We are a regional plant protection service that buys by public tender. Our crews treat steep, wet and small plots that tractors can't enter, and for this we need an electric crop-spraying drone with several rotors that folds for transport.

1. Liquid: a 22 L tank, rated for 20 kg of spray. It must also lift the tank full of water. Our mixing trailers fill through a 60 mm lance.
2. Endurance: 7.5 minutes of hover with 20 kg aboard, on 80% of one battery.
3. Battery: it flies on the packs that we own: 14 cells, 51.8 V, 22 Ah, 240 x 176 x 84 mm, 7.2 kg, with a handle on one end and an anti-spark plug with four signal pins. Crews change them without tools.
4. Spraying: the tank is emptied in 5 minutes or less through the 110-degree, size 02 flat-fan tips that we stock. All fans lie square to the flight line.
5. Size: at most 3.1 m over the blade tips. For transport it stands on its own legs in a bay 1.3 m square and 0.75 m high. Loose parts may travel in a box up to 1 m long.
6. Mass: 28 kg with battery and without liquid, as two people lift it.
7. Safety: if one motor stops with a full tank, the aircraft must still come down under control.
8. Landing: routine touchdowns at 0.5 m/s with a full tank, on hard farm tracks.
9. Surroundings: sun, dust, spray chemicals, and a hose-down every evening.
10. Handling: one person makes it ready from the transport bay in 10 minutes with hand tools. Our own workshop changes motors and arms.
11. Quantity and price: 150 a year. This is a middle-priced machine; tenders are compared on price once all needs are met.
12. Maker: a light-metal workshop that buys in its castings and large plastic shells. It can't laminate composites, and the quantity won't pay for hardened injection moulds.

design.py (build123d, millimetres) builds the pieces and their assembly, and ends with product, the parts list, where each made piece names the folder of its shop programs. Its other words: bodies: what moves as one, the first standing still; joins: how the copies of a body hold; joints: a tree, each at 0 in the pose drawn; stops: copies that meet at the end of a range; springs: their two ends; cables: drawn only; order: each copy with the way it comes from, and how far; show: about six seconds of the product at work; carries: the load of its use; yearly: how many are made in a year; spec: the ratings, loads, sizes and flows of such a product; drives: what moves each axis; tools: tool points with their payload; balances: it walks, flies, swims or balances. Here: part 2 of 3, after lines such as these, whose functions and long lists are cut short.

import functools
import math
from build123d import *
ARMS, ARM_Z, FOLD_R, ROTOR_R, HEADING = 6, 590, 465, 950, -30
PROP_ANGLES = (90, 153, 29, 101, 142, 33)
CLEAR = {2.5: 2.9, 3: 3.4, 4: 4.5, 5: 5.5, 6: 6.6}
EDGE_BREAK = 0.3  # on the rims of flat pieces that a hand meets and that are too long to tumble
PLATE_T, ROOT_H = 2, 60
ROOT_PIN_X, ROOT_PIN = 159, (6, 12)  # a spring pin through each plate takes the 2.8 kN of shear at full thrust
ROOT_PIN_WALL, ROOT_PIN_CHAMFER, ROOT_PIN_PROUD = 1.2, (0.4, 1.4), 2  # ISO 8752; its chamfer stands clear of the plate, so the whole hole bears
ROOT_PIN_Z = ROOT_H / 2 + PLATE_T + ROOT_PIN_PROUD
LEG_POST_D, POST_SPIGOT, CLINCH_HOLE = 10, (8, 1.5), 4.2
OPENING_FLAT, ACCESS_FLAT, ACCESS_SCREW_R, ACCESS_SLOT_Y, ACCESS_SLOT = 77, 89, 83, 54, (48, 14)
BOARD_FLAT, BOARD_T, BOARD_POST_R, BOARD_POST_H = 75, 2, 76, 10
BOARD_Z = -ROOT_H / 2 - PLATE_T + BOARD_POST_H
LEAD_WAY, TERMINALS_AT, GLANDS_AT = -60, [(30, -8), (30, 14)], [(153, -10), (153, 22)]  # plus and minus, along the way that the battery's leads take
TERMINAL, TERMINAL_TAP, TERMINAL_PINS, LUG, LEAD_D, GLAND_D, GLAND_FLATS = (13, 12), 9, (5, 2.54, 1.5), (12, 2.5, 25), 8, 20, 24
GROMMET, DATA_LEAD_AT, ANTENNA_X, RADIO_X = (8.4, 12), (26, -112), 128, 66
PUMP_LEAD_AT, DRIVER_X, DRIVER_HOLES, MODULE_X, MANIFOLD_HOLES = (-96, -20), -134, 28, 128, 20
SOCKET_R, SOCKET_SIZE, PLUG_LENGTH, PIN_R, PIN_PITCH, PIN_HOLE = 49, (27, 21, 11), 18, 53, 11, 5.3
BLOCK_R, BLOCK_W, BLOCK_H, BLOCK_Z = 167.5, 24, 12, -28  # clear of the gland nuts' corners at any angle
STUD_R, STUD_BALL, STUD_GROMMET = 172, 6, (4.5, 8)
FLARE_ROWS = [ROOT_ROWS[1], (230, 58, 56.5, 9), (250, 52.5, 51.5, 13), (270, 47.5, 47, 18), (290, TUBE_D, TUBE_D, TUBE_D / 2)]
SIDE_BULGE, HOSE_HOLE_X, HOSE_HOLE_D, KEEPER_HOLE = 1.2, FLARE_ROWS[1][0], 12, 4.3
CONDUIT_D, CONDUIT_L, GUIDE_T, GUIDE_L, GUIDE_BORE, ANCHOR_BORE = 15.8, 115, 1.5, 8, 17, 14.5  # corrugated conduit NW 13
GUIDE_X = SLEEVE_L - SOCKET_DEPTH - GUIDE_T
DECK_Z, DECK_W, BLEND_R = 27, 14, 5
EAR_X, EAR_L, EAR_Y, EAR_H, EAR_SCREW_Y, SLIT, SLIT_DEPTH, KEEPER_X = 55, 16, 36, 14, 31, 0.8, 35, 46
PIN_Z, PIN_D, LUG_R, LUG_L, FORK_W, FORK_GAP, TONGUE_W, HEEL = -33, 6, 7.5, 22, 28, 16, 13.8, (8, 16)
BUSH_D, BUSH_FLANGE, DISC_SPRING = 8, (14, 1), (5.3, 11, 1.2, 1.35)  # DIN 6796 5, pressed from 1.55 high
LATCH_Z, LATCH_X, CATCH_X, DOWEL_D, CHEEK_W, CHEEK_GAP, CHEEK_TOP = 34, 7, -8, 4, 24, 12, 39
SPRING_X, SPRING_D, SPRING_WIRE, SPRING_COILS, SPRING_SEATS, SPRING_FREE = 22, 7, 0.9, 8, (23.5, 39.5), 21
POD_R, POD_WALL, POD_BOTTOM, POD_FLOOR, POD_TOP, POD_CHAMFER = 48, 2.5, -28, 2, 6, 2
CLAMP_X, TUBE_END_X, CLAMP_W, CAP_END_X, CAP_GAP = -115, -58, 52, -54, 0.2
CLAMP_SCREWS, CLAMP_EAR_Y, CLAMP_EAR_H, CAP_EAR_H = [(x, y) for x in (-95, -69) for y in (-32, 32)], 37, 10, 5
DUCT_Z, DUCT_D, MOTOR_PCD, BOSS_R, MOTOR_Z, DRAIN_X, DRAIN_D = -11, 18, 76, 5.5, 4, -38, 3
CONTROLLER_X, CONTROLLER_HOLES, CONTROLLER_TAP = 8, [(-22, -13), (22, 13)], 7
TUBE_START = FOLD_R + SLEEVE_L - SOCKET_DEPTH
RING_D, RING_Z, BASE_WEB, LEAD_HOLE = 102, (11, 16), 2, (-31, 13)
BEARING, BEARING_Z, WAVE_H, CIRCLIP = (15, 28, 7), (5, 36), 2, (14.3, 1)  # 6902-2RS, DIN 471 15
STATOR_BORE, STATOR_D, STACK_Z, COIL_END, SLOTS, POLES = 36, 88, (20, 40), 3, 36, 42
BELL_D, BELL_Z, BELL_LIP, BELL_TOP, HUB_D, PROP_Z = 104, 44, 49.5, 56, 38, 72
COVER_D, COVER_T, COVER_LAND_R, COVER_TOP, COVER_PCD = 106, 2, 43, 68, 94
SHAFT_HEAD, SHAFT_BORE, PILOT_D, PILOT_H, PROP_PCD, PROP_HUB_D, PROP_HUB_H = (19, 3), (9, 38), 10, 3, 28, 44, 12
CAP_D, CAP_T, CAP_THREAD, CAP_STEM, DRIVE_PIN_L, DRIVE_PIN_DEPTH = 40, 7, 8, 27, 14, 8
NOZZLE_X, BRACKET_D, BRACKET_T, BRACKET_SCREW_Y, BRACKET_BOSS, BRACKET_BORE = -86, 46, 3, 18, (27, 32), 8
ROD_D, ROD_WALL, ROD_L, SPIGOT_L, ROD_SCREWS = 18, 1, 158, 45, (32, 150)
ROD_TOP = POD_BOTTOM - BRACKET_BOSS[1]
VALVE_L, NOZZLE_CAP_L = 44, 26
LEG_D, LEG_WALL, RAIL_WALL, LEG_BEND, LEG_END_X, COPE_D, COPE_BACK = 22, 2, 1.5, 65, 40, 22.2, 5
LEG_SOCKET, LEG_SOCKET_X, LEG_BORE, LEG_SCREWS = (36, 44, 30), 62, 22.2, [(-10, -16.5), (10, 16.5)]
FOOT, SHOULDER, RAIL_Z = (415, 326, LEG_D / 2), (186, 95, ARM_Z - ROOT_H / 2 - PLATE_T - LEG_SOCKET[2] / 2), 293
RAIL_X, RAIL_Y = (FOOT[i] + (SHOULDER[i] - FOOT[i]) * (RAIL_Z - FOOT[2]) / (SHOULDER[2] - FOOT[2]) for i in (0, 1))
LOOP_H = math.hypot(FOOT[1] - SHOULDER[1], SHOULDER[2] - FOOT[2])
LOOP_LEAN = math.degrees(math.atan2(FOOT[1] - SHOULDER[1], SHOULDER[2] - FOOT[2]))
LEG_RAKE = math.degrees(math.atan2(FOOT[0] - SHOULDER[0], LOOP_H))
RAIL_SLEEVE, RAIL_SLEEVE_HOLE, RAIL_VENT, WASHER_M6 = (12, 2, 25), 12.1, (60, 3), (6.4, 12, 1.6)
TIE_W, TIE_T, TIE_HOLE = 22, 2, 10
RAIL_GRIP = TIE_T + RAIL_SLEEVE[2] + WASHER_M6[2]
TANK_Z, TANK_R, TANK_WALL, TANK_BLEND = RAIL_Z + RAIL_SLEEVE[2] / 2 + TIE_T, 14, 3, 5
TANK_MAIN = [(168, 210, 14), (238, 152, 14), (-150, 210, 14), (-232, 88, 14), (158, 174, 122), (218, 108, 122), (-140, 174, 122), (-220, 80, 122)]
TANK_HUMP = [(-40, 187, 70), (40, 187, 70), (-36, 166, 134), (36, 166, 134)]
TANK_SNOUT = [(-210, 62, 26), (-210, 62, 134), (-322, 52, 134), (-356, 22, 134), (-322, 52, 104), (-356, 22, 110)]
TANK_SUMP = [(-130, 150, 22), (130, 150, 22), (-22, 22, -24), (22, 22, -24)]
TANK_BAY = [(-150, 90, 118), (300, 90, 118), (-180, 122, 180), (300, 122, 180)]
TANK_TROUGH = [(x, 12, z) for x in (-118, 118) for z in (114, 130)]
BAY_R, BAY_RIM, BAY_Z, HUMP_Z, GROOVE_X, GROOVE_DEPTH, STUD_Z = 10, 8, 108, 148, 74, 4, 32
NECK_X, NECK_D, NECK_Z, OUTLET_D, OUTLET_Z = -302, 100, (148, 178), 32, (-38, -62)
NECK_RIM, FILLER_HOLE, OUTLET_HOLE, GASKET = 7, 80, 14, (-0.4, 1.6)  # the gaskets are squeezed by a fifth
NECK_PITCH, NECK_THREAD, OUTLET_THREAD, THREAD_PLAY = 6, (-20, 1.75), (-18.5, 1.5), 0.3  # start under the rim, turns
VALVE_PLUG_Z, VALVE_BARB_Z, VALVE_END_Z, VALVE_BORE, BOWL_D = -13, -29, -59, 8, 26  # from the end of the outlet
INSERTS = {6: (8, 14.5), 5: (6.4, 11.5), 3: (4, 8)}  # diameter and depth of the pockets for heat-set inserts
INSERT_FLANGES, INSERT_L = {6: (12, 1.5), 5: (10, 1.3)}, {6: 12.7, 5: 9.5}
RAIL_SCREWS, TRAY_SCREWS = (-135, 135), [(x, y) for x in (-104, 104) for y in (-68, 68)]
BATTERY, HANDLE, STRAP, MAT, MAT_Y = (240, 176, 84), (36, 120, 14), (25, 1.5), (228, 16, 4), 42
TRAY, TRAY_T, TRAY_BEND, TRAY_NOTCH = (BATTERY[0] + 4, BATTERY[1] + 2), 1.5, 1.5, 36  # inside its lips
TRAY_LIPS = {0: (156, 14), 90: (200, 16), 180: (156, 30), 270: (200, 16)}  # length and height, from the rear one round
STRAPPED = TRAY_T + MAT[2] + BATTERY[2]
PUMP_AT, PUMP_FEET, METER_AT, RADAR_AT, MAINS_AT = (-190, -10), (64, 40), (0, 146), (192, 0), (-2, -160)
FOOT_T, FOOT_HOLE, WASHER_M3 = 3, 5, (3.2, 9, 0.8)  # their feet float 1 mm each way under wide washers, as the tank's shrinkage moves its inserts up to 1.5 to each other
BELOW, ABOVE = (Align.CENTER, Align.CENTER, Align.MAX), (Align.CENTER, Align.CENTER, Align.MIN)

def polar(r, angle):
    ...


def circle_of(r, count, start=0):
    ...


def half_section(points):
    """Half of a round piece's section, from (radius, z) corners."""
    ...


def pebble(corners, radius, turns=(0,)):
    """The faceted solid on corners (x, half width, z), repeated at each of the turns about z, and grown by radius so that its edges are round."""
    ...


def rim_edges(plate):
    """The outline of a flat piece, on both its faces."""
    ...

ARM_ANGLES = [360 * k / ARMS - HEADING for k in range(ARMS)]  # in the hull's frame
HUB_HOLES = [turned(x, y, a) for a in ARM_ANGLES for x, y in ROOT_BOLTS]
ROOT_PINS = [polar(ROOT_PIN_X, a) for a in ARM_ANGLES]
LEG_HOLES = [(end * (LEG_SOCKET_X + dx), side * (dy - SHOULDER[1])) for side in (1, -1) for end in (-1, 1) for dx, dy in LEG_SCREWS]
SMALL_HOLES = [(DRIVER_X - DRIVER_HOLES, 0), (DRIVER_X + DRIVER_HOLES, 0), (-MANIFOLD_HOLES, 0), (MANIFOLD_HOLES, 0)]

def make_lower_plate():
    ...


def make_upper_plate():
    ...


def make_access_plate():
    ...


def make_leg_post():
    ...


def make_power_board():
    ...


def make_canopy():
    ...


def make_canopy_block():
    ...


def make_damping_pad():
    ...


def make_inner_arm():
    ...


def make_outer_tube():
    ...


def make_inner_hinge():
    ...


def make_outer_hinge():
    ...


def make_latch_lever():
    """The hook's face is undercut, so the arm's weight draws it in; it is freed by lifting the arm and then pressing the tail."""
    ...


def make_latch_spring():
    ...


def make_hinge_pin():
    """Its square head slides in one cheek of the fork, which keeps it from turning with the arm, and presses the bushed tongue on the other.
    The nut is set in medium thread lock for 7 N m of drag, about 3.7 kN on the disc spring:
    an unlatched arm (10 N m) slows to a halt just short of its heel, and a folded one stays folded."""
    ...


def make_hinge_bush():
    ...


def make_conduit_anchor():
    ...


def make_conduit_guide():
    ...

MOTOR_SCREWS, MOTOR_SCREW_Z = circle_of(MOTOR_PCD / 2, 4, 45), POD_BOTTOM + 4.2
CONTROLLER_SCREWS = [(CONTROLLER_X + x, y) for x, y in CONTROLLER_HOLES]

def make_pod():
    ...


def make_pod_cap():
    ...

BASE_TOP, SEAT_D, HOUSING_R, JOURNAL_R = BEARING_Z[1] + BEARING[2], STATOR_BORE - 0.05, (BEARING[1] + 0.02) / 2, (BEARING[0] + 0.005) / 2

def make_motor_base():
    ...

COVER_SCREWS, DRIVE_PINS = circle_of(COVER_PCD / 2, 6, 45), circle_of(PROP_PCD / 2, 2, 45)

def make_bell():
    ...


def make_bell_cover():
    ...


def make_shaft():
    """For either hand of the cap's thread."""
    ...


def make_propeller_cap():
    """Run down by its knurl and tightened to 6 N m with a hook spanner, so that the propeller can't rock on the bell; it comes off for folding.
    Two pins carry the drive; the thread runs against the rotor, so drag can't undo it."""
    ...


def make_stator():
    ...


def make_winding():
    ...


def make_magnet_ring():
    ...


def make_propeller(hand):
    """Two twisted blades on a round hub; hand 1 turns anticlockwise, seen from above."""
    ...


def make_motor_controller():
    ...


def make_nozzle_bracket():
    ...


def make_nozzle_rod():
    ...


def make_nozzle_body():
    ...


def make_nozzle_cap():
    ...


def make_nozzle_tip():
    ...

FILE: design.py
# ---------------------------------------------------------------- landing gear

def make_landing_loop():
    """Flat in its own xy plane, the skid along x; its two ends lie in the sockets under the hub."""
    with BuildPart() as loop:
        with BuildLine() as path:
            half = [(FOOT[0], 0), (SHOULDER[0], LOOP_H), (LEG_END_X, LOOP_H)]
            FilletPolyline(*[(-x, y) for x, y in half[::-1]], *half, radius=LEG_BEND)
        with BuildSketch(Plane.YZ.offset(-LEG_END_X)), Locations((LOOP_H, 0)):
            Circle(LEG_D / 2)
            Circle(LEG_D / 2 - LEG_WALL, mode=Mode.SUBTRACT)
        sweep(path=path.wire())
        with Locations(*[Pos(x, LOOP_H, 0) * Rot(LOOP_LEAN, 0, 0) for x in (-LEG_SOCKET_X, LEG_SOCKET_X)]):
            Cylinder(5.1 / 2, 2 * LEG_D, mode=Mode.SUBTRACT)
    return loop.part


def make_rail():
    """Along x, in the loop's plane; its ends are coped round the legs."""
    with BuildPart() as rail:
        with BuildSketch(Plane.YZ):
            Circle(LEG_D / 2)
            Circle(LEG_D / 2 - RAIL_WALL, mode=Mode.SUBTRACT)
        extrude(amount=RAIL_X, both=True)
        for side in (1, -1):
            with Locations(Pos(side * RAIL_X, 0, 0) * Rot(0, 0, side * LEG_RAKE) * Rot(90, 0, 0)):
                Cylinder(COPE_D / 2, 4 * LEG_D, mode=Mode.SUBTRACT)
                with Locations((side * (20 - COPE_BACK), 0)):
                    Box(40, 2 * LEG_D, 4 * LEG_D, mode=Mode.SUBTRACT)
        with Locations(*[Pos(x, 0, 0) * Rot(LOOP_LEAN - 90, 0, 0) for x in RAIL_SCREWS]):
            Cylinder(RAIL_SLEEVE_HOLE / 2, 2 * LEG_D, mode=Mode.SUBTRACT)
        with Locations(Pos(RAIL_VENT[0], 0, 0) * Rot(LOOP_LEAN - 90, 0, 0)):
            Cylinder(RAIL_VENT[1] / 2, LEG_D, align=BELOW, mode=Mode.SUBTRACT)  # vents the welds, and drains
    return rail.part


SLEEVE_SECTION = [(TIE_HOLE / 2 - 0.4, RAIL_SLEEVE[2] / 2 + TIE_T - 0.2), (TIE_HOLE / 2 - 0.1, RAIL_SLEEVE[2] / 2 + TIE_T - 0.5), (TIE_HOLE / 2 - 0.1, RAIL_SLEEVE[2] / 2),
                  (RAIL_SLEEVE[0] / 2, RAIL_SLEEVE[2] / 2), (RAIL_SLEEVE[0] / 2, -RAIL_SLEEVE[2] / 2)]


def make_rail_sleeve():
    bore = RAIL_SLEEVE[0] / 2 - RAIL_SLEEVE[1]
    with BuildPart() as sleeve:  # bears the tank screw's pull; the cross tie hooks on its spigot, and its wide bore takes up the tank's shrinkage
        revolve(half_section(SLEEVE_SECTION + [(bore, SLEEVE_SECTION[-1][1]), (bore, SLEEVE_SECTION[0][1])]), Axis.Z)
    return sleeve.part


def make_cross_tie():
    with BuildPart() as tie:  # from rail to rail: it holds the loops against splaying (86 N for each g), and the tank only lies on it
        with BuildSketch():
            SlotCenterToCenter(2 * RAIL_Y, TIE_W, rotation=90)
            with GridLocations(0, 2 * RAIL_Y, 1, 2):
                Circle(TIE_HOLE / 2, mode=Mode.SUBTRACT)
        extrude(amount=TIE_T)
        chamfer(rim_edges(tie), EDGE_BREAK)
    return tie.part


def make_leg_socket():
    with BuildPart() as socket:
        with BuildSketch():
            RectangleRounded(*LEG_SOCKET[:2], 4)
        extrude(amount=LEG_SOCKET[2] / 2, both=True)
        with Locations(*[Pos(side * LEG_SOCKET[0] / 2, 0, 0) * Rot(0, side * 90, 0) for side in (1, -1)]):
            CounterSinkHole(LEG_BORE / 2, LEG_BORE / 2 + 0.5, counter_sink_angle=90)  # 22 mm tube
        with Locations(Rot(90, 0, 0)):
            Cylinder(5.1 / 2, LEG_SOCKET[1], align=ABOVE, mode=Mode.SUBTRACT)
            Cylinder(5 / 2, LEG_SOCKET[1], align=BELOW, mode=Mode.SUBTRACT)
        with Locations(*LEG_SCREWS):
            Hole(5 / 2)  # tapped from both faces, so that it fits either way up
    return socket.part


# ---------------------------------------------------------------- tank

SIDE_LEAN = math.degrees(math.atan2(TANK_MAIN[0][1] - TANK_MAIN[4][1], TANK_MAIN[4][2] - TANK_MAIN[0][2]))
UPSIDE_DOWN, ACROSS = Rot(180, 0, 0), Rot(90, 0, 0)
SIDE_WALL = [Rot(0, 0, turn) * Pos(0, -TANK_MAIN[0][1], TANK_MAIN[0][2]) * Rot(90 - SIDE_LEAN, 0, 0) * Pos(0, 0, TANK_R) for turn in (0, 180)]  # z outward, y up the wall
STUDS = [wall * Pos(x, STUD_Z - TANK_R, -GROOVE_DEPTH) for wall in SIDE_WALL for x in (-GROOVE_X, GROOVE_X)]
RAIL_SEATS = [Pos(x, y, 0) * UPSIDE_DOWN for y in (-RAIL_Y, RAIL_Y) for x in RAIL_SCREWS]
TRAY_SEATS = [Pos(x, y, BAY_Z) for x, y in TRAY_SCREWS]
PUMP, RADAR = (Pos(*at) * Rot(0, 0, 90) * UPSIDE_DOWN for at in (PUMP_AT, RADAR_AT))
MAINS, METER = Pos(*MAINS_AT, HUMP_Z), Pos(*METER_AT, HUMP_Z)
PUMP_HOLES = [(x * PUMP_FEET[1] / 2, y * PUMP_FEET[0] / 2) for x in (-1, 1) for y in (-1, 1)]
LUG_HOLES, RADAR_HOLES, MAINS_HOLES = [(-20, -12), (20, 12)], [(-40, 0), (40, 0)], [(6, 14), (24, 14)]
FOOT_SEATS = [unit * Pos(*p) for unit, holes in ((PUMP, PUMP_HOLES), (METER, LUG_HOLES), (RADAR, RADAR_HOLES)) for p in holes]
MAINS_SEATS = [MAINS * Pos(*p) for p in MAINS_HOLES]
SMALL_SEATS = FOOT_SEATS + MAINS_SEATS


def groove_section(inset):
    """A shallow groove across x, its floor GROOVE_DEPTH under y = 0."""
    grow = inset * 0.27
    return [(-15 - grow, -GROOVE_DEPTH - inset), (15 + grow, -GROOVE_DEPTH - inset), (36 + grow, 8 - inset), (-36 - grow, 8 - inset)]


def coarse_thread(d, start, turns, play=0):
    """The ridge of a moulded right-hand thread on a neck of diameter d; with play, the groove that takes it."""
    with BuildPart() as ridge:
        with BuildLine() as helix:
            Helix(NECK_PITCH, NECK_PITCH * turns, d / 2, (0, 0, start))
        section = [(-0.5, -1.8 - play), (1.8 + play, -0.6 - play), (1.8 + play, 0.6 + play), (-0.5, 1.8 + play)]
        sweep(half_section([(d / 2 + r, start + z) for r, z in section]), helix.wire(), is_frenet=True)
    return ridge.part


def insert_flange(d):
    with BuildPart() as flange:
        Cylinder(INSERT_FLANGES[d][0] / 2, INSERT_FLANGES[d][1], align=BELOW)
    return flange.part


def insert_pocket(d, inset):
    """The room that the insert for that thread takes, down from z = 0, or the boss that it raises inside the tank."""
    r, depth, corner = INSERTS[d][0] / 2 + inset, INSERTS[d][1] + inset, 1.5 + inset
    foot = 2.8 if d in INSERT_FLANGES else 2
    with BuildPart() as pocket:
        with BuildSketch(Plane.XZ) as section:
            Polygon((r, -depth), *([(r, 1 - foot - inset), (r + foot, 1 - inset), (r + foot, 1)] if inset else [(r, 1)]), (0, 1), (0, -depth), align=None)
            fillet(section.vertices().group_by(Axis.Y)[0].sort_by(Axis.X)[-1], corner)
        revolve(axis=Axis.Z)
        if d in INSERT_FLANGES and not inset:
            add(insert_flange(d))
            Cylinder(INSERT_FLANGES[d][0] / 2, 1, align=ABOVE)
    return pocket.part


def make_flanged_insert(d):
    with BuildPart() as insert:  # what is screwed to it bears on its flange, and not on the plastic; its knurls are left off
        Cylinder(INSERTS[d][0] / 2, INSERT_L[d], align=BELOW)
        add(insert_flange(d))
        Hole(d / 2)
    return insert.part


@functools.cache
def tank_form(inset):
    """The tank's skin as a solid, or what lies inset inside it."""
    r = TANK_R - inset
    with BuildPart() as form:
        add(pebble(TANK_MAIN, r))
        for corners in (TANK_SNOUT, TANK_HUMP):
            add(pebble(corners, r))
            fillet(form.edges(Select.NEW), TANK_BLEND + inset)
        add(pebble(TANK_BAY, BAY_R + inset), mode=Mode.SUBTRACT)
        fillet(form.edges(Select.NEW), BAY_RIM - inset)
        add(pebble(TANK_TROUGH, BAY_R + inset), mode=Mode.SUBTRACT)  # room for the strap
        for wall, length in ((SIDE_WALL[0], 160), (SIDE_WALL[1], 160), (UPSIDE_DOWN, 240)):  # the grooves run on underneath, as ribs
            with BuildSketch(Plane(wall * ACROSS)), GridLocations(2 * GROOVE_X, 0, 2, 1):
                Polygon(*groove_section(inset), align=None)
            extrude(amount=length, both=True, mode=Mode.SUBTRACT)
        add(pebble(TANK_SUMP, r))
        with Locations((NECK_X, 0, NECK_Z[1] - inset)):
            Cylinder(NECK_D / 2 - inset, NECK_Z[1] - NECK_Z[0] + 10, align=BELOW)
        fillet(form.edges(Select.NEW), 2 + inset)
        with Locations((0, 0, OUTLET_Z[1] + inset)):
            Cylinder(OUTLET_D / 2 - inset, 36, align=ABOVE)
        fillet(form.edges(Select.NEW), 2 + inset)
        rims = form.edges().sort_by(Axis.Z)
        fillet([rims[0], rims[-1]], NECK_RIM - inset)
        if not inset:
            with Locations((NECK_X, 0, NECK_Z[1])):
                add(coarse_thread(NECK_D, *NECK_THREAD))
            with Locations(Pos(0, 0, OUTLET_Z[1]) * UPSIDE_DOWN):
                add(coarse_thread(OUTLET_D, *OUTLET_THREAD))
        for seats, d in ((RAIL_SEATS, 6), (STUDS + TRAY_SEATS, 5), (SMALL_SEATS, 3)):
            with Locations(*seats):
                add(insert_pocket(d, inset), mode=Mode.SUBTRACT)
    return form.part


def make_tank():
    with BuildPart() as tank:  # 23 L to the brim, in a grade that bears sunlight
        add(tank_form(0))
        add(tank_form(TANK_WALL), mode=Mode.SUBTRACT)
        with Locations((NECK_X, 0, NECK_Z[1])):
            Hole(FILLER_HOLE / 2, 2 * TANK_WALL)
        with Locations(Pos(0, 0, OUTLET_Z[1]) * UPSIDE_DOWN):
            Hole(OUTLET_HOLE / 2, 2 * TANK_WALL)
    return tank.part


def tray_edge(turn):
    """How far from the middle the tray's floor ends and the bend of that lip begins."""
    return TRAY[turn // 90 % 2] / 2 - TRAY_BEND


def tray_blank(lips):
    """The tray's floor with its vents, and at each side a flat tongue of the length given for it."""
    with BuildSketch() as blank:
        RectangleRounded(2 * tray_edge(0), 2 * tray_edge(90), 4)
        for turn, length in lips.items():
            with PolarLocations(tray_edge(turn) + length / 2, 1, turn):
                Rectangle(length, TRAY_LIPS[turn][0])
        with GridLocations(2 * tray_edge(0) + 80, 0, 2, 1):
            RectangleRounded(84, TRAY_NOTCH, 1.5, mode=Mode.SUBTRACT)  # the strap passes between the halves of the end lips
        Rectangle(BATTERY[0], STRAP[0] + 3)  # and round a tongue at each end
        for x, y in TRAY_SCREWS:  # slots toward the middle take up the tank's shrinkage
            with Locations((x, y)):
                SlotCenterToCenter(3, CLEAR[5], rotation=math.degrees(math.atan2(y, x)), mode=Mode.SUBTRACT)
        for side in (1, -1):
            with Locations((0, side * MAT_Y)), GridLocations(26, 0, 6, 1):
                SlotOverall(70, 13, rotation=side * 60, mode=Mode.SUBTRACT)
    return blank.sketch


def make_battery_tray():
    with BuildPart() as tray:
        for turn, (length, height) in TRAY_LIPS.items():
            edge, outer = tray_edge(turn), TRAY_BEND + TRAY_T
            with BuildSketch(Plane.XZ.rotated((0, 0, turn))):
                with Locations((edge, outer)):
                    Circle(outer)
                    Circle(TRAY_BEND, mode=Mode.SUBTRACT)
                    Rectangle(outer, outer, align=(Align.MIN, Align.MAX), mode=Mode.INTERSECT)
                with Locations((edge + TRAY_BEND, outer)):
                    Rectangle(TRAY_T, height - outer, align=Align.MIN)
            extrude(amount=length / 2, both=True)
        with GridLocations(2 * tray_edge(0) + 8, 0, 2, 1):
            Box(8, TRAY_NOTCH, 80, mode=Mode.SUBTRACT)
        extrude(tray_blank({}), TRAY_T)
    return tray.part


def make_battery_mat():
    with BuildPart() as mat:  # keeps the pack off the screw heads
        with BuildSketch():
            RectangleRounded(*MAT[:2], 4)
        extrude(amount=MAT[2])
    return mat.part


def make_battery():
    with BuildPart() as pack:
        Box(*BATTERY, align=ABOVE)
        fillet(pack.edges().filter_by(Axis.Z), 8)
        chamfer(pack.edges().group_by(Axis.Z)[-1], 3)
        with BuildSketch(Plane.XY.offset(BATTERY[2] / 2)), Locations((BATTERY[0] / 2, 0)):  # the handle, at the open end of the bay
            RectangleRounded(2 * HANDLE[0], HANDLE[1], 16)
            RectangleRounded(2 * HANDLE[0] - 18, HANDLE[1] - 18, 7, mode=Mode.SUBTRACT)
        extrude(amount=HANDLE[2])
    return pack.part


def make_strap():
    with BuildPart() as strap:  # lengthwise round pack and tray; it is done up at the open end of the bay
        with BuildSketch(Plane.XZ):
            RectangleRounded(BATTERY[0] + 2 * STRAP[1], STRAPPED + 2 * STRAP[1], STRAP[1])
            Rectangle(BATTERY[0], STRAPPED, mode=Mode.SUBTRACT)
        extrude(amount=STRAP[0] / 2, both=True)
    return strap.part


def make_filler_cap():
    with BuildPart() as cap:
        bore = NECK_D / 2 + THREAD_PLAY
        revolve(half_section([(1, 0), (FILLER_HOLE / 2, 0), (FILLER_HOLE / 2, GASKET[1]), (bore, GASKET[1]), (bore, -24), (64, -24), (64, -19), (61, -17), (60, 1), (57, 4), (12, 4), (10, 8), (1, 8)]), Axis.Z)  # vented at the middle
        with PolarLocations(61, 12), Locations((0, 0, -8)):
            Box(5, 8, 18)
        for turn in (-2, -1, 0, 1):
            add(coarse_thread(NECK_D, NECK_THREAD[0] + turn * NECK_PITCH, 1, THREAD_PLAY), mode=Mode.SUBTRACT)
    return cap.part


def barb(length):
    """A barb for 8 x 6 hose along z, under the cap nut that clamps the hose on it."""
    with BuildPart() as spout:
        revolve(half_section([(0, 0), (4.5, 0), (4.5, length - 10), (6.5, length - 10), (6.5, length - 1.5), (5, length), (0, length)]), Axis.Z)
    return spout.part


def outlet_nut(seat_bore):
    """Screws up on the tank's outlet, or on the valve's like end, until its seat squeezes the gasket."""
    bore = OUTLET_D / 2 + THREAD_PLAY
    with BuildPart() as nut:
        revolve(half_section([(seat_bore / 2, -5), (21, -5), (21, 21.5), (bore, 21.5), (bore, -GASKET[1]), (seat_bore / 2, -GASKET[1])]), Axis.Z)
        with Locations(UPSIDE_DOWN):
            for turn in (-1, 0, 1):
                add(coarse_thread(OUTLET_D, OUTLET_THREAD[0] + turn * NECK_PITCH, 1, THREAD_PLAY), mode=Mode.SUBTRACT)
    return nut.part


VALVE_PLUG = Pos(0, 0, VALVE_PLUG_Z) * ACROSS


def make_outlet_valve():
    """Liquid goes down through the cock into the strainer's bowl, and up again to the barb. With the bowl off, the cock drains the tank."""
    with BuildPart() as valve:  # its nut swivels, so that the barb is aimed before it is tightened; drawn as one
        revolve(half_section([(0, -5), (12, -5), (12, VALVE_BARB_Z + 7), (OUTLET_D / 2, VALVE_BARB_Z + 7), (OUTLET_D / 2, VALVE_END_Z), (0, VALVE_END_Z)]), Axis.Z)
        add(outlet_nut(VALVE_BORE))
        with Locations(Pos(0, 0, VALVE_END_Z) * UPSIDE_DOWN):
            add(coarse_thread(OUTLET_D, *OUTLET_THREAD))
        with Locations(Pos(-14, 0, VALVE_BARB_Z) * Rot(0, -90, 0)):
            add(barb(26))
            with Locations((0, 0, -5)):
                Cylinder(5 / 2, 32, align=ABOVE, mode=Mode.SUBTRACT)
        with Locations((-9, 0, VALVE_BARB_Z + 3)):
            Cylinder(6 / 2, 40, align=BELOW, mode=Mode.SUBTRACT)
        Hole(VALVE_BORE / 2)
        with Locations(VALVE_PLUG):
            Hole(13 / 2)
    return valve.part


def make_valve_plug():
    with BuildPart() as plug:  # open while its handle lies along the flow; its seals are left out
        with Locations(VALVE_PLUG):
            Cylinder(12.9 / 2, 24.2)
            with Locations((0, 0, 12.1)):
                Cylinder(15 / 2, 14, align=ABOVE)
            with Locations((0, 0, -12.1)):
                Cylinder(15 / 2, 2, align=BELOW)
            with Locations((0, 0, 26)):
                Box(6, 36, 10, align=ABOVE)
        Hole(VALVE_BORE / 2)
    return plug.part


def make_strainer():
    with BuildPart() as bowl:  # comes off with the cock shut, and no hose ends on it; its mesh is left out
        revolve(half_section([(0, -18), (14, -18), (16, -16), (16, -5), (BOWL_D / 2, -5), (BOWL_D / 2, -15), (0, -15)]), Axis.Z)
        add(outlet_nut(BOWL_D))
    return bowl.part


PUMP_AXIS_Z, PUMP_PORT_X, PUMP_PORT_Y, PUMP_BELL_X = 30, 50, 46, -32


def make_pump():
    with BuildPart() as pump:
        with BuildSketch():
            RectangleRounded(PUMP_FEET[1] + 14, PUMP_FEET[0] + 12, 6)
            with Locations(*PUMP_HOLES):
                Circle(FOOT_HOLE / 2, mode=Mode.SUBTRACT)
        extrude(amount=FOOT_T)
        Box(44, 30, 12, align=ABOVE)
        with Locations(Pos(PUMP_BELL_X, 0, PUMP_AXIS_Z) * Rot(0, 90, 0)):
            Cylinder(23, 50, align=ABOVE)
            Cylinder(4.05, 40, align=ABOVE, mode=Mode.SUBTRACT)
        with BuildSketch(Plane.YZ.offset(18)), Locations((0, PUMP_AXIS_Z)):
            RectangleRounded(52, 52, 12)
        extrude(amount=44)
        with Locations(*[Pos(PUMP_PORT_X, side * 26, PUMP_AXIS_Z) * Rot(-side * 90, 0, 0) for side in (1, -1)]):
            add(barb(PUMP_PORT_Y - 26))
        with Locations(Pos(62, 0, PUMP_AXIS_Z) * Rot(0, 90, 0)), GridLocations(40, 40, 2, 2):
            Cylinder(3, 2, align=ABOVE)
    return pump.part


def make_pump_rotor():
    with BuildPart() as rotor:
        with Locations(Pos(PUMP_BELL_X - 0.2, 0, PUMP_AXIS_Z) * Rot(0, 90, 0)):
            Cylinder(21, 24, align=BELOW)
            Cylinder(4, 40, align=ABOVE)
            with Locations((0, 0, -24)), PolarLocations(13, 5):
                Cylinder(4, 4, mode=Mode.SUBTRACT)
    return rotor.part


def make_flow_meter():
    with BuildPart() as meter:
        with BuildSketch():
            SlotCenterPoint((0, 0), LUG_HOLES[1], 10)
            with Locations(*LUG_HOLES):
                Circle(FOOT_HOLE / 2, mode=Mode.SUBTRACT)
        extrude(amount=FOOT_T)
        Cylinder(17, 28, align=ABOVE)
        with Locations(*[Pos(side * 15, 0, 18) * Rot(0, side * 90, 0) for side in (1, -1)]):
            add(barb(18))
    return meter.part


def make_radar():
    with BuildPart() as radar:
        with BuildSketch():
            SlotCenterToCenter(RADAR_HOLES[1][0] - RADAR_HOLES[0][0], 12)
            with Locations(*RADAR_HOLES):
                Circle(FOOT_HOLE / 2, mode=Mode.SUBTRACT)
        extrude(amount=FOOT_T)
        with BuildSketch():
            RectangleRounded(68, 56, 8)
        extrude(amount=16)
    return radar.part


def make_manifold():
    with BuildPart() as block:  # one 8 mm inlet, six 6 mm push-in outlets
        with BuildSketch():
            Circle(16)
            SlotCenterToCenter(2 * MANIFOLD_HOLES, 8)
        extrude(amount=-8)
        Cylinder(16, 30, align=BELOW)
        with PolarLocations(14, ARMS, 30), Locations(Pos(0, 0, -14) * Rot(0, 90, 0)):
            Cylinder(5.5, 12, align=ABOVE)
        with Locations(Rot(0, 0, 60) * Pos(14, 0, -24) * Rot(0, 90, 0)):
            add(barb(20))
        with Locations((-MANIFOLD_HOLES, 0), (MANIFOLD_HOLES, 0)):
            Cylinder(3 / 2, 8, align=BELOW, mode=Mode.SUBTRACT)
    return block.part


# ---------------------------------------------------------------- electrics and standard parts

def make_case(length, width, height):
    with BuildPart() as case:
        with BuildSketch():
            RectangleRounded(length, width, 4)
        extrude(amount=height)
        chamfer(case.edges().group_by(Axis.Z)[-1], 1.5)
    return case.part


def make_pump_driver():
    with BuildPart() as driver:
        add(make_case(47, 34, 24))
        with BuildSketch():
            SlotCenterToCenter(2 * DRIVER_HOLES, 8)
        extrude(amount=7)
        with GridLocations(2 * DRIVER_HOLES, 0, 2, 1):
            Cylinder(3 / 2, 7, align=ABOVE, mode=Mode.SUBTRACT)
    return driver.part


def make_satellite_receiver():
    with BuildPart() as puck:
        Cylinder(25, 16, align=ABOVE)
        fillet(puck.edges().sort_by(Axis.Z)[-1], 6)
    return puck.part


def keyed(width, height):
    """The section of a power plug: two corners are cut off, so that it goes in one way only."""
    with BuildSketch(Plane.YZ) as section:
        Rectangle(width, height)
        chamfer(section.vertices().group_by(Axis.X)[0], height / 4)
    return section.sketch


def make_power_socket(length, width, height, lugs=()):
    with BuildPart() as socket:
        with Locations((length / 2, 0, height / 2)):
            Box(length, width, height)
        with Locations((length, 0, height / 2)):
            extrude(Pos(length, 0, height / 2) * keyed(width - 3, height - 3), 10, dir=(-1, 0, 0), mode=Mode.SUBTRACT)
        for x, y in lugs:
            with Locations((length - x, y - 1, 0)):
                Box(9, 11, FOOT_T, align=ABOVE)
            with Locations((length - x, y, 0)):
                Hole(CLEAR[3] / 2)
    return socket.part


def make_power_plug(length, width, height):
    with BuildPart() as plug:
        with Locations((length / 2, 0, height / 2)):
            Box(length, width, height - 0.4)
        extrude(Pos(0, 0, height / 2) * keyed(width - 3, height - 3), 10, dir=(-1, 0, 0))
    return plug.part


def make_grommet(bore, hole):
    with BuildPart() as grommet:
        r = hole / 2
        revolve(half_section([(bore / 2, -2), (r + 2, -2), (r + 2, 0), (r, 0), (r, PLATE_T), (r + 2, PLATE_T), (r + 2, PLATE_T + 2), (bore / 2, PLATE_T + 2)]), Axis.Z)
    return grommet.part


def make_canopy_stud():
    neck, grip = STUD_GROMMET[0] / 2, PLATE_T + 4
    with BuildPart() as stud:  # screwed into its block, it snaps through a grommet in the lower plate
        revolve(half_section([(0, 5), (3 / 2, 5), (3 / 2, 0), (neck, 0), (neck, -grip), (STUD_BALL / 2, -grip - 0.8), (STUD_BALL / 2, -grip - 2), (1.6, -grip - 5), (0, -grip - 5)]), Axis.Z)
        with BuildSketch(Plane.XY.offset(-grip - 5)):
            RegularPolygon(2 / 2, 6, major_radius=False)
        extrude(amount=2, mode=Mode.SUBTRACT)
    return stud.part


def make_nut(d, flats, height):
    with BuildPart() as nut:
        with BuildSketch():
            RegularPolygon(flats / 2, 6, major_radius=False, rotation=30)
            Circle(d / 2, mode=Mode.SUBTRACT)
        extrude(amount=height)
    return nut.part


def make_hinge_nut():
    with BuildPart() as nut:
        add(make_nut(5, 8, 4.7).rotate(Axis.Z, 30))
        revolve(half_section([(5 / 2, 4.7), (3.75, 4.7), (3.2, 6.2), (5 / 2, 6.2)]), Axis.Z)
    return nut.part


def make_cable_gland():
    with BuildPart() as gland:  # with its cap off, a lug passes; its seal is drawn shut on the lead
        revolve(half_section([(6.5, -9), (GLAND_D / 2, -9), (GLAND_D / 2, 0), (11.5, 0), (11.5, 18), (8, 23), (LEAD_D / 2, 23), (LEAD_D / 2, 12), (6.5, 12)]), Axis.Z)
        add(make_nut(GLAND_D, GLAND_FLATS, 4))
    return gland.part


def make_board_terminal():
    with BuildPart() as terminal:  # its 25 pins are left out
        Box(TERMINAL[0], TERMINAL[0], TERMINAL[1], align=BELOW)
        Cylinder(6 / 2, TERMINAL_TAP, align=BELOW, mode=Mode.SUBTRACT)
    return terminal.part


def make_lug():
    width, thickness, length = LUG
    with BuildPart() as lug:
        with BuildSketch():
            with Locations((3, 0)):
                SlotOverall(width + 6, width)
            Circle(6.4 / 2, mode=Mode.SUBTRACT)
        extrude(amount=thickness)
        with Locations(Pos(length, 0, (LEAD_D + 1) / 2) * Rot(0, 90, 0)):
            Cylinder((LEAD_D + 1) / 2, length - 8, align=BELOW)
    return lug.part


HEADS = {"ISO4762": {3: (5.5, 3), 4: (7, 4), 5: (8.5, 5)}, "ISO7380": {2.5: (4.7, 1.4), 3: (5.7, 1.65), 4: (7.6, 2.2), 5: (9.5, 2.75), 6: (10.5, 3.3)}, "ISO10642": {4: (8.96, 2.48)}}


@functools.cache
def make_screw(name):
    kind, size = name.split(" M")
    d, length = map(float, size.split("x"))
    r, (head, high) = d / 2, HEADS[kind][d]
    top = {"ISO4762": [(r, 0), (head / 2, 0), (head / 2, 0.9 * high), (0.45 * head, high), (0, high)],
           "ISO7380": [(r, 0), (head / 2, 0), (head / 2, 0.15 * high), (0.45 * head, 0.4 * high), (0.26 * head, high), (0, high)],
           "ISO10642": [(r, -high), (head / 2, 0), (0, 0)]}[kind]
    with BuildPart() as screw:
        revolve(half_section([(0, -length), (0.77 * r, -length), (r, 0.12 * d - length), *top]), Axis.Z)
        with BuildSketch(Plane.XY.offset(top[-1][1])):
            RegularPolygon(d * (0.4 if kind == "ISO4762" else 0.3), 6, major_radius=False)
        extrude(amount=-0.55 * high, mode=Mode.SUBTRACT)
    return screw.part


def make_ring(bore, outside, low, high):
    with BuildPart() as ring:
        with Locations((0, 0, low)):
            Cylinder(outside / 2, high - low, align=ABOVE)
        Hole(bore / 2)
    return ring.part


def make_push_grommet(bore, hole, length):
    with BuildPart() as grommet:
        revolve(half_section([(bore / 2, -2), (hole / 2 + 2, -2), (hole / 2 + 2, 0), (hole / 2, 0), (hole / 2, length), (bore / 2, length)]), Axis.Z)
    return grommet.part


def make_slot_grommet():
    with BuildPart() as grommet:
        for low, high, lip in ((-1.5, 0, 3), (0, PLATE_T, 0), (PLATE_T, PLATE_T + 1.5, 3)):
            with BuildSketch(Plane.XY.offset(low)):
                SlotOverall(*(size + lip for size in ACCESS_SLOT))
                SlotOverall(*(size - 3 for size in ACCESS_SLOT), mode=Mode.SUBTRACT)
            extrude(amount=high - low)
    return grommet.part


def make_cable_tie(bundle):
    """Round a tube of the landing gear along z, and a bundle of leads of that radius that lies on its +x side."""
    with BuildSketch() as inside:
        Circle(LEG_D / 2)
        with Locations((LEG_D / 2 + bundle, 0)):
            Circle(bundle)
        tangent = math.degrees(math.acos((LEG_D / 2 - bundle) / (LEG_D / 2 + bundle)))
        (x0, y0), (dx, y1) = polar(LEG_D / 2, tangent), polar(bundle, tangent)
        Polygon((x0, -y0), (LEG_D / 2 + bundle + dx, -y1), (LEG_D / 2 + bundle + dx, y1), (x0, y0), align=None)
    with BuildPart() as tie:
        with BuildSketch():
            add(offset(inside.sketch, 1, mode=Mode.PRIVATE))
            with Locations((LEG_D / 2 + 2 * bundle + 2.5, 0)):
                Rectangle(4, 5)
            add(inside.sketch, mode=Mode.SUBTRACT)
        extrude(amount=2.4, both=True)
    return tie.part


def make_clinch_nut():
    with BuildPart() as nut:
        revolve(half_section([(1.5, -0.9), (2.1, -0.9), (2.1, 0), (3.15, 0), (3.15, 1.5), (1.5, 1.5)]), Axis.Z)
    return nut.part


def make_dowel(length):
    with BuildPart() as dowel:
        Cylinder(DOWEL_D / 2, length, align=ABOVE)
        chamfer(dowel.edges().filter_by(GeomType.CIRCLE), 0.4)
    return dowel.part


def make_spring_pin():
    (d, length), (drop, lead) = ROOT_PIN, ROOT_PIN_CHAMFER
    r, bore = d / 2, d / 2 - ROOT_PIN_WALL
    with BuildPart() as pin:  # as driven in; 6.5 across when free
        revolve(half_section([(bore, 0), (r - drop, 0), (r, -lead), (r, lead - length), (r - drop, -length), (bore, -length)]), Axis.Z)
        Box(0.6, d, 2 * length, align=(Align.CENTER, Align.MIN, Align.CENTER), mode=Mode.SUBTRACT)
    return pin.part


def make_disc_spring():
    bore, outside, thickness, height = DISC_SPRING
    with BuildPart() as spring:
        revolve(half_section([(outside / 2, 0), (outside / 2, thickness), (bore / 2, height), (bore / 2, height - thickness)]), Axis.Z)
    return spring.part

def make_wave_spring():
    """Three waves, 2.8 high when free, which press with 67 N. It is drawn 0.2 into its seat."""
    thickness, outside = 0.3, HOUSING_R - 0.1
    wave = lambda r: Spline(*[(*polar(r, a), (WAVE_H - thickness + 0.2) * (1 + polar(1, 3 * a)[0]) / 2 - 0.2) for a in range(0, 360, 10)], periodic=True, mode=Mode.PRIVATE)
    with BuildPart() as spring:
        with BuildLine():
            rims = [wave(r).edge() for r in (outside - 2.4, outside)]
        add(Solid.extrude(Face.make_surface_from_curves(*rims), (0, 0, thickness)))
    return spring.part


def make_bearing_outer_ring():
    r, width = BEARING[1] / 2, BEARING[2]
    with BuildPart() as ring:  # with its two seals, which lie under its faces
        revolve(half_section([(9.7, 0.4), (12, 0.4), (12, 0), (r, 0), (r, width), (12, width), (12, width - 0.4), (9.7, width - 0.4)]), Axis.Z)
    return ring.part


def make_circlip():
    groove, thickness = CIRCLIP
    with BuildPart() as clip:
        with BuildSketch():
            with Locations((-0.5, 0)):
                Circle(groove / 2 + 1.7)
            with Locations((groove / 2 + 1.5, 0)):
                RectangleRounded(4, 8, 1.5)
                Rectangle(6, 1.6, mode=Mode.SUBTRACT)
                with GridLocations(0, 4.6, 1, 2):
                    Circle(1.7 / 2, mode=Mode.SUBTRACT)
            Circle(groove / 2, mode=Mode.SUBTRACT)
        extrude(amount=-thickness)
    return clip.part


# ---------------------------------------------------------------- places

HULL = Rot(0, 0, HEADING)
HUB, TANK = HULL * Pos(0, 0, ARM_Z), HULL * Pos(0, 0, TANK_Z)
UNDER, FLOOR, ROOF, OVER, DECK = (HUB * Pos(0, 0, z) for z in (-ROOT_H / 2 - PLATE_T, -ROOT_H / 2, ROOT_H / 2, ROOT_H / 2 + PLATE_T, ROOT_H / 2 + 2 * PLATE_T))
BOARD = HUB * Pos(0, 0, BOARD_Z)
ARM = [Rot(0, 0, 360 * k / ARMS) * Pos(0, 0, ARM_Z) for k in range(ARMS)]
FOLD, POD = [a * Pos(FOLD_R, 0, 0) for a in ARM], [a * Pos(ROTOR_R, 0, 0) for a in ARM]
ROTOR = [Pos(p.position) * Rot(0, 0, angle) for p, angle in zip(POD, PROP_ANGLES)]
ROD = [p * Pos(NOZZLE_X, 0, ROD_TOP) for p in POD]
SIDE = [HULL, HULL * Rot(0, 0, 180)]
LOOP = [s * Pos(0, -FOOT[1], FOOT[2]) * Rot(90 - LOOP_LEAN, 0, 0) for s in SIDE]
SOCKETS = [s * Pos(end * LEG_SOCKET_X, -SHOULDER[1], SHOULDER[2]) * Rot(0, flip, 0) for s in SIDE for end, flip in ((-1, 180), (1, 0))]
FLATS = [HUB * Rot(0, 0, 360 * k / ARMS) for k in range(ARMS)]
CLOCKWISE, ANTICLOCKWISE = ROTOR[0::2], ROTOR[1::2]
ACROSS_TRACK = [Rot(0, 0, 90 - angle) for angle in ARM_ANGLES]  # turns each arm's x to the hull's y
PIVOT = Pos(0, 0, PIN_Z) * ACROSS  # z from the pin's head toward its nut
LEADS = HUB * Rot(0, 0, LEAD_WAY)
TERMINAL_Z = BOARD_Z + BOARD_T + TERMINAL[1]
LUGS = [LEADS * Pos(x, y, TERMINAL_Z) for x, y in TERMINALS_AT]
OUTLET = TANK * Pos(0, 0, OUTLET_Z[1])
MAINS_SIZE, LEG_BUNDLE, RAIL_BUNDLE = (34, 20, 16), 3.1, 1.25
FAR_LEG = LOOP[1] * Pos(FOOT[0], 0, 0) * Rot(0, 0, LEG_RAKE + 180) * Rot(90, 0, 0)  # z up the leg behind the filler, x into the loop
LEG_TIES = [FAR_LEG * Pos(0, 0, z) for z in (540, 420)]
RAIL_TIES = [HULL * Pos(x, RAIL_Y, RAIL_Z) * Rot(0, 90, 0) * Rot(0, 0, -60) for x in (-200, 180)]
# The screws that go into the metal of hub, arms, pods, motors and legs are set in medium thread lock
SCREWS = {"Lower root screw": "ISO7380 M5x10", "Upper root screw": "ISO7380 M5x10", "Access screw": "ISO7380 M3x6", "Board screw": "ISO7380 M3x8", "Hub unit screw": "ISO7380 M3x8",
          "Terminal screw": "ISO7380 M6x10", "Inner clamp screw": "ISO4762 M4x14", "Outer clamp screw": "ISO4762 M4x14", "Inner keeper screw": "ISO7380 M4x8", "Outer keeper screw": "ISO7380 M4x6",
          "Pod screw": "ISO4762 M4x14", "Controller screw": "ISO7380 M3x8", "Motor screw": "ISO4762 M4x35", "Cover screw": "ISO7380 M2.5x6",
          "Bracket screw": "ISO4762 M3x10", "Rod screw": "ISO7380 M3x5", "Socket screw": "ISO4762 M5x75", "Leg screw": "ISO4762 M5x40", "Rail screw": "ISO7380 M6x40",
          "Tank stud": "ISO4762 M5x8", "Tray screw": "ISO7380 M5x10", "Tank unit screw": "ISO7380 M3x8"}


def at(places, piece):
    return [place * piece for place in places]


def on(frames, *offsets):
    """Each of the offsets in each of the frames."""
    return [frame * offset for frame in frames for offset in offsets]


def spots(points, z=0, turn=Rot(0, 0, 0)):
    return [Pos(x, y, z) * turn for x, y in points]


if __name__ == "__main__":
    screw = {name: make_screw(size) for name, size in SCREWS.items()}
    assembly = Compound(children=[
        UNDER * make_lower_plate(),  # Lower plate-1
        ROOF * make_upper_plate(),  # Upper plate-1
        OVER * make_access_plate(),  # Access plate-1
        *at(on([HUB], *spots(ROOT_PINS, ROOT_PIN_Z), *spots(ROOT_PINS, -ROOT_PIN_Z, UPSIDE_DOWN)), make_spring_pin()),  # Root pin
        *at(on([UNDER], *spots(HUB_HOLES, 0, UPSIDE_DOWN)), screw["Lower root screw"]),  # Lower root screw
        *at(on([OVER], *spots(HUB_HOLES)), screw["Upper root screw"]),  # Upper root screw
        *at(on([ROOF], *spots(circle_of(ACCESS_SCREW_R, ARMS, 30), 0, UPSIDE_DOWN)), make_clinch_nut()),  # Clinch nut
        *at(on([DECK], *spots(circle_of(ACCESS_SCREW_R, ARMS, 30))), screw["Access screw"]),  # Access screw
        *at(on([UNDER], *spots(circle_of(BOARD_POST_R, ARMS))), make_ring(3, CLINCH_HOLE, 0, BOARD_POST_H)),  # Board post
        BOARD * make_power_board(),  # Power board-1
        *at(on([BOARD], *spots(circle_of(BOARD_POST_R, ARMS), BOARD_T)), screw["Board screw"]),  # Board screw
        *at(on(ARM, Pos(SOCKET_R, 0, BOARD_Z + BOARD_T)), make_power_socket(*SOCKET_SIZE)),  # Arm socket
        *at(on(ARM, Pos(SOCKET_R + SOCKET_SIZE[0], 0, BOARD_Z + BOARD_T)), make_power_plug(PLUG_LENGTH, *SOCKET_SIZE[1:])),  # Arm plug
        *at(LUGS, make_board_terminal()),  # Board terminal
        LUGS[0] * make_lug(),  # Plus lug-1
        LUGS[1] * make_lug(),  # Minus lug-1
        *at(on(LUGS, Pos(0, 0, LUG[1])), screw["Terminal screw"]),  # Terminal screw
        *at(on([LEADS], *spots(GLANDS_AT, -ROOT_H / 2 - PLATE_T, UPSIDE_DOWN)), make_cable_gland()),  # Cable gland
        *at(on([LEADS], *spots(GLANDS_AT, -ROOT_H / 2)), make_nut(GLAND_D, GLAND_FLATS, 6)),  # Gland nut
        *at(on([UNDER], *spots([PUMP_LEAD_AT, DATA_LEAD_AT])), make_grommet(*GROMMET)),  # Grommet
        FLOOR * Pos(DRIVER_X, 0, 0) * make_pump_driver(),  # Pump driver-1
        FLOOR * Pos(MODULE_X, 0, 0) * make_case(52, 34, 14),  # Power module-1
        UNDER * make_manifold(),  # Manifold-1
        *at(on([UNDER], *spots(SMALL_HOLES[:2], 0, UPSIDE_DOWN), *spots(SMALL_HOLES[2:], PLATE_T)), screw["Hub unit screw"]),  # Hub unit screw
        *at(on([OVER], *spots([(0, ACCESS_SLOT_Y), (0, -ACCESS_SLOT_Y)])), make_slot_grommet()),  # Slot grommet
        DECK * make_damping_pad(),  # Damping pad-1
        DECK * Pos(0, 0, 4) * make_case(48, 72, 22),  # Flight controller-1
        *at(on([OVER], *spots([(-ANTENNA_X, 0), (ANTENNA_X, 0)])), make_satellite_receiver()),  # Satellite receiver
        DECK * Pos(RADIO_X, 0, 0) * make_case(30, 46, 13),  # Radio receiver-1
        DECK * Pos(-RADIO_X, 0, 0) * make_case(30, 46, 13),  # Stop receiver-1
        HUB * make_canopy(),  # Canopy-1
        *at(FLATS, make_canopy_block()),  # Canopy block
        *at(on(FLATS, Pos(STUD_R, 0, BLOCK_Z) * UPSIDE_DOWN), make_ring(3, 4, -6, 0)),  # Canopy insert
        *at(on(FLATS, Pos(STUD_R, 0, BLOCK_Z)), make_canopy_stud()),  # Canopy stud
        *at(on(FLATS, Pos(STUD_R, 0, -ROOT_H / 2 - PLATE_T)), make_grommet(*STUD_GROMMET)),  # Canopy grommet
        *at(ARM, make_inner_arm()),  # Inner arm
        *at(on(ARM, Pos(HOSE_HOLE_X, 0, -FLARE_ROWS[1][2] / 2 - 0.8)), make_push_grommet(6.2, HOSE_HOLE_D, 7)),  # Hose grommet
        *at(FOLD, make_inner_hinge()),  # Inner hinge
        *at(FOLD, make_outer_hinge()),  # Outer hinge
        *at(on(on(FOLD, PIVOT, PIVOT * UPSIDE_DOWN), Pos(0, 0, -TONGUE_W / 2)), make_hinge_bush()),  # Hinge bush
        *at(on(FOLD, PIVOT * Pos(0, 0, -FORK_W / 2)), make_hinge_pin()),  # Hinge pin
        *at(on(FOLD, PIVOT * Pos(0, 0, FORK_W / 2)), make_disc_spring()),  # Hinge disc spring
        *at(on(FOLD, PIVOT * Pos(0, 0, FORK_W / 2 + DISC_SPRING[3])), make_hinge_nut()),  # Hinge nut
        *at(on(FOLD, Pos(-GUIDE_X, 0, 0) * Rot(0, -90, 0)), make_conduit_anchor()),  # Conduit anchor
        *at(on(FOLD, Pos(GUIDE_X, 0, 0) * Rot(0, 90, 0)), make_conduit_guide()),  # Conduit guide
        *at(FOLD, make_latch_lever()),  # Latch lever
        *at(on(FOLD, Pos(LATCH_X, CHEEK_W / 2, LATCH_Z) * ACROSS), make_dowel(CHEEK_W)),  # Latch pin
        *at(on(FOLD, Pos(CATCH_X, CHEEK_W / 2, LATCH_Z) * ACROSS), make_dowel(CHEEK_W)),  # Catch pin
        *at(on(FOLD, Pos(SPRING_X, 0, SPRING_SEATS[0])), make_latch_spring()),  # Latch spring
        *at(on(FOLD, *spots([(-EAR_X, -EAR_SCREW_Y), (-EAR_X, EAR_SCREW_Y)], EAR_H / 2)), screw["Inner clamp screw"]),  # Inner clamp screw
        *at(on(FOLD, *spots([(EAR_X, -EAR_SCREW_Y), (EAR_X, EAR_SCREW_Y)], EAR_H / 2)), screw["Outer clamp screw"]),  # Outer clamp screw
        *at(on(FOLD, Pos(-KEEPER_X, 0, DECK_Z)), screw["Inner keeper screw"]),  # Inner keeper screw
        *at(on(FOLD, Pos(KEEPER_X, 0, DECK_Z)), screw["Outer keeper screw"]),  # Outer keeper screw
        *at(on(ARM, Pos(TUBE_START, 0, 0)), make_outer_tube()),  # Outer tube
        *at(POD, make_pod()),  # Pod
        *at(on(POD, Pos(TUBE_END_X, 0, DUCT_Z) * Rot(0, 90, 0)), make_ring(15, DUCT_D, 0, 13)),  # Duct grommet
        *at(POD, make_pod_cap()),  # Pod cap
        *at(on(POD, *spots(CLAMP_SCREWS, CAP_GAP + CAP_EAR_H)), screw["Pod screw"]),  # Pod screw
        *at(on(POD, Pos(CONTROLLER_X, 0, POD_BOTTOM + POD_FLOOR)), make_motor_controller()),  # Motor controller
        *at(on(POD, *spots(CONTROLLER_SCREWS, POD_BOTTOM, UPSIDE_DOWN)), screw["Controller screw"]),  # Controller screw
        *at(POD, make_motor_base()),  # Motor base
        *at(on(POD, *spots(MOTOR_SCREWS, MOTOR_SCREW_Z, UPSIDE_DOWN)), screw["Motor screw"]),  # Motor screw
        *at(on(POD, Pos(LEAD_HOLE[0], 0, RING_Z[1] - BASE_WEB)), make_push_grommet(10, LEAD_HOLE[1], BASE_WEB)),  # Motor grommet
        *at(POD, make_stator()),  # Stator
        *at(on(POD, Pos(0, 0, 0), Pos(0, 0, sum(STACK_Z)) * UPSIDE_DOWN), make_winding()),  # Winding
        *at(on(POD, *[Pos(0, 0, z) for z in BEARING_Z]), make_bearing_outer_ring()),  # Bearing outer ring
        *at(on(POD, *[Pos(0, 0, z) for z in BEARING_Z]), make_ring(BEARING[0], 19.2, 0, BEARING[2])),  # Bearing inner ring
        *at(on(POD, Pos(0, 0, BEARING_Z[1] - WAVE_H)), make_wave_spring()),  # Wave spring
        *at(ANTICLOCKWISE, make_shaft()),  # Shaft
        *at(CLOCKWISE, make_shaft()),  # Left-hand shaft
        *at(on(ROTOR, Pos(0, 0, BEARING_Z[0])), make_circlip()),  # Circlip
        *at(ROTOR, make_bell()),  # Bell
        *at(on(ROTOR, *spots(DRIVE_PINS, PROP_Z - DRIVE_PIN_DEPTH)), make_dowel(DRIVE_PIN_L)),  # Drive pin
        *at(ROTOR, make_magnet_ring()),  # Magnet ring
        *at(ROTOR, make_bell_cover()),  # Bell cover
        *at(on(ROTOR, *spots(COVER_SCREWS, BELL_TOP + COVER_T)), screw["Cover screw"]),  # Cover screw
        *at(on(CLOCKWISE, Pos(0, 0, PROP_Z)), make_propeller(-1)),  # Clockwise propeller
        *at(on(ANTICLOCKWISE, Pos(0, 0, PROP_Z)), make_propeller(1)),  # Anticlockwise propeller
        *at(on(CLOCKWISE, Pos(0, 0, PROP_Z + PROP_HUB_H)), make_propeller_cap()),  # Black propeller cap
        *at(on(ANTICLOCKWISE, Pos(0, 0, PROP_Z + PROP_HUB_H)), make_propeller_cap()),  # Propeller cap
        *at(on(POD, Pos(NOZZLE_X, 0, POD_BOTTOM)), make_nozzle_bracket()),  # Nozzle bracket
        *at(on(POD, *spots([(NOZZLE_X, -BRACKET_SCREW_Y), (NOZZLE_X, BRACKET_SCREW_Y)], POD_BOTTOM - BRACKET_T, UPSIDE_DOWN)), screw["Bracket screw"]),  # Bracket screw
        *at(ROD, make_nozzle_rod()),  # Nozzle rod
        *at(on(ROD, *[Pos(0, -ROD_D / 2, -z) * ACROSS for z in ROD_SCREWS]), screw["Rod screw"]),  # Rod screw
        *at(on(ROD, Pos(0, 0, -ROD_L)), make_nozzle_body()),  # Nozzle body
        *at(on(ROD, Pos(0, 0, -ROD_L - VALVE_L)), make_nozzle_cap()),  # Nozzle cap
        *at([rod * Pos(0, 0, -ROD_L - VALVE_L) * turn for rod, turn in zip(ROD, ACROSS_TRACK)], make_nozzle_tip()),  # Nozzle tip
        *at(LOOP, make_landing_loop()),  # Landing loop
        *at(on(SIDE, Pos(0, -RAIL_Y, RAIL_Z) * Rot(90 - LOOP_LEAN, 0, 0)), make_rail()),  # Rail
        *at(SOCKETS, make_leg_socket()),  # Leg socket
        *at(on(SOCKETS, Pos(0, -LEG_SOCKET[1] / 2, 0) * ACROSS), screw["Leg screw"]),  # Leg screw
        *at(on([OVER], *spots(LEG_HOLES)), screw["Socket screw"]),  # Socket screw
        *at(on([FLOOR], *spots(LEG_HOLES)), make_leg_post()),  # Leg post
        TANK * make_tank(),  # Tank-1
        *at(on([TANK], *RAIL_SEATS), make_flanged_insert(6)),  # Rail insert
        *at(on([TANK], *TRAY_SEATS, *STUDS), make_flanged_insert(5)),  # Tank insert
        *at(on([TANK], *SMALL_SEATS), make_ring(3, 4, -6, 0)),  # Small tank insert
        *at(on([TANK], *spots([(x, 0) for x in RAIL_SCREWS], -TIE_T)), make_cross_tie()),  # Cross tie
        *at(on([HULL], *spots([(x, y) for y in (-RAIL_Y, RAIL_Y) for x in RAIL_SCREWS], RAIL_Z)), make_rail_sleeve()),  # Rail sleeve
        *at(on(on([TANK], *RAIL_SEATS), Pos(0, 0, RAIL_GRIP - WASHER_M6[2])), make_ring(*WASHER_M6[:2], 0, WASHER_M6[2])),  # Rail washer
        *at(on(on([TANK], *RAIL_SEATS), Pos(0, 0, RAIL_GRIP)), screw["Rail screw"]),  # Rail screw
        *at(LEG_TIES, make_cable_tie(LEG_BUNDLE)),  # Leg tie
        *at(RAIL_TIES, make_cable_tie(RAIL_BUNDLE)),  # Rail tie
        *at(on([TANK], *STUDS), screw["Tank stud"]),  # Tank stud
        TANK * Pos(NECK_X, 0, NECK_Z[1]) * make_filler_cap(),  # Filler cap-1
        TANK * Pos(NECK_X, 0, NECK_Z[1]) * make_ring(FILLER_HOLE, NECK_D, *GASKET),  # Cap gasket-1
        OUTLET * make_outlet_valve(),  # Outlet valve-1
        OUTLET * make_valve_plug(),  # Valve plug-1
        OUTLET * UPSIDE_DOWN * make_ring(OUTLET_HOLE, OUTLET_D, *GASKET),  # Valve gasket-1
        OUTLET * Pos(0, 0, VALVE_END_Z) * make_strainer(),  # Strainer-1
        OUTLET * Pos(0, 0, VALVE_END_Z) * UPSIDE_DOWN * make_ring(BOWL_D, OUTLET_D, *GASKET),  # Strainer gasket-1
        TANK * PUMP * make_pump(),  # Pump-1
        TANK * PUMP * make_pump_rotor(),  # Pump rotor-1
        TANK * METER * make_flow_meter(),  # Flow meter-1
        TANK * RADAR * make_radar(),  # Height radar-1
        TANK * MAINS * Pos(MAINS_SIZE[0], 0, 0) * Rot(0, 0, 180) * make_power_socket(*MAINS_SIZE, [(x, -y) for x, y in MAINS_HOLES]),  # Battery socket-1
        TANK * MAINS * Rot(0, 0, 180) * make_power_plug(*MAINS_SIZE),  # Battery plug-1
        *at(on(on([TANK], *FOOT_SEATS), Pos(0, 0, FOOT_T)), make_ring(*WASHER_M3[:2], 0, WASHER_M3[2])),  # Foot washer
        *at(on([TANK], *on(FOOT_SEATS, Pos(0, 0, FOOT_T + WASHER_M3[2])), *on(MAINS_SEATS, Pos(0, 0, FOOT_T))), screw["Tank unit screw"]),  # Tank unit screw
        TANK * Pos(0, 0, BAY_Z) * make_battery_tray(),  # Battery tray-1
        *at(on(on([TANK], *TRAY_SEATS), Pos(0, 0, TRAY_T)), screw["Tray screw"]),  # Tray screw
        *at(on([TANK], *spots([(0, -MAT_Y), (0, MAT_Y)], BAY_Z + TRAY_T)), make_battery_mat()),  # Battery mat
        TANK * Pos(0, 0, BAY_Z + TRAY_T + MAT[2]) * make_battery(),  # Battery-1
        TANK * Pos(0, 0, BAY_Z + STRAPPED / 2) * make_strap(),  # Battery strap-1
    ])


# ---------------------------------------------------------------- product

def point(frame, *xyz):
    return [round(v, 3) for v in (frame * Pos(*xyz)).position]


def way(frame, *xyz):
    return [round(v, 6) for v in ((frame * Pos(*xyz)).position - frame.position).normalized()]


def copies(name, count, k=0):
    """The names of count copies of a piece: its kth set of that many."""
    return [f"{name}-{count * k + i + 1}" for i in range(count)]


def put(names, frame=HULL, come=(0, 0, 1), travel=60):
    return {"put": [names] if isinstance(names, str) else names, "from": way(frame, *come), "travel": travel}


def cable(d, finish, *runs):
    """A lead or hose through runs (body, frame, [(point, direction), ...])."""
    return {"d": d, "finish": finish, "through": [[body, point(frame, *p), way(frame, *w)] for body, frame, stops in runs for p, w in stops]}


def over_fold(frame, arm, before, y, z, after):
    """The runs of a lead or hose that lies at (y, z) in the conduit. Behind it, it is coiled in the outer tube: 73 mm of slack, of which folding draws out 47 at most."""
    start, radius, pitch, turns = FOLD_R + CONDUIT_L + 25, 14, 88, 2
    stops = [((FOLD_R + x, y, z), OUT) for x in (GUIDE_X, CONDUIT_L - GUIDE_X)]
    for quarter in range(4 * turns + 1):
        dy, dz = polar(radius, math.degrees(math.atan2(z, y)) + 90 * quarter)
        swirl = 1 if 0 < quarter < 4 * turns else 0.4
        stops += [((start + pitch * quarter / 4, dy, dz), (pitch / math.tau, -swirl * dz, swirl * dy))]
    return ("frame", frame, [*before, ((FOLD_R - GUIDE_X - 10, y, z), OUT), ((FOLD_R - GUIDE_X, y, z), OUT)]), (arm, frame, stops + after)


def tied(ties, bundle, heading, dx=0, dy=0):
    """The runs of a lead through cable ties."""
    return [("frame", tie, [((LEG_D / 2 + bundle + dx, dy, 0), heading)]) for tie in ties]


UP, DOWN, OUT, IN, LEFT, RIGHT = (0, 0, 1), (0, 0, -1), (1, 0, 0), (-1, 0, 0), (0, 1, 0), (0, -1, 0)
BLACK, CARBON, RED, SILVER, PAINT = "black anodised", "#343438 anodised aluminium", "#b3202a anodised", "aluminium", "#1e1e20 paint"
ALU, HARD_ALU, STEEL = "aluminium 6061-T6", "aluminium 7075-T6", "stainless steel 303"
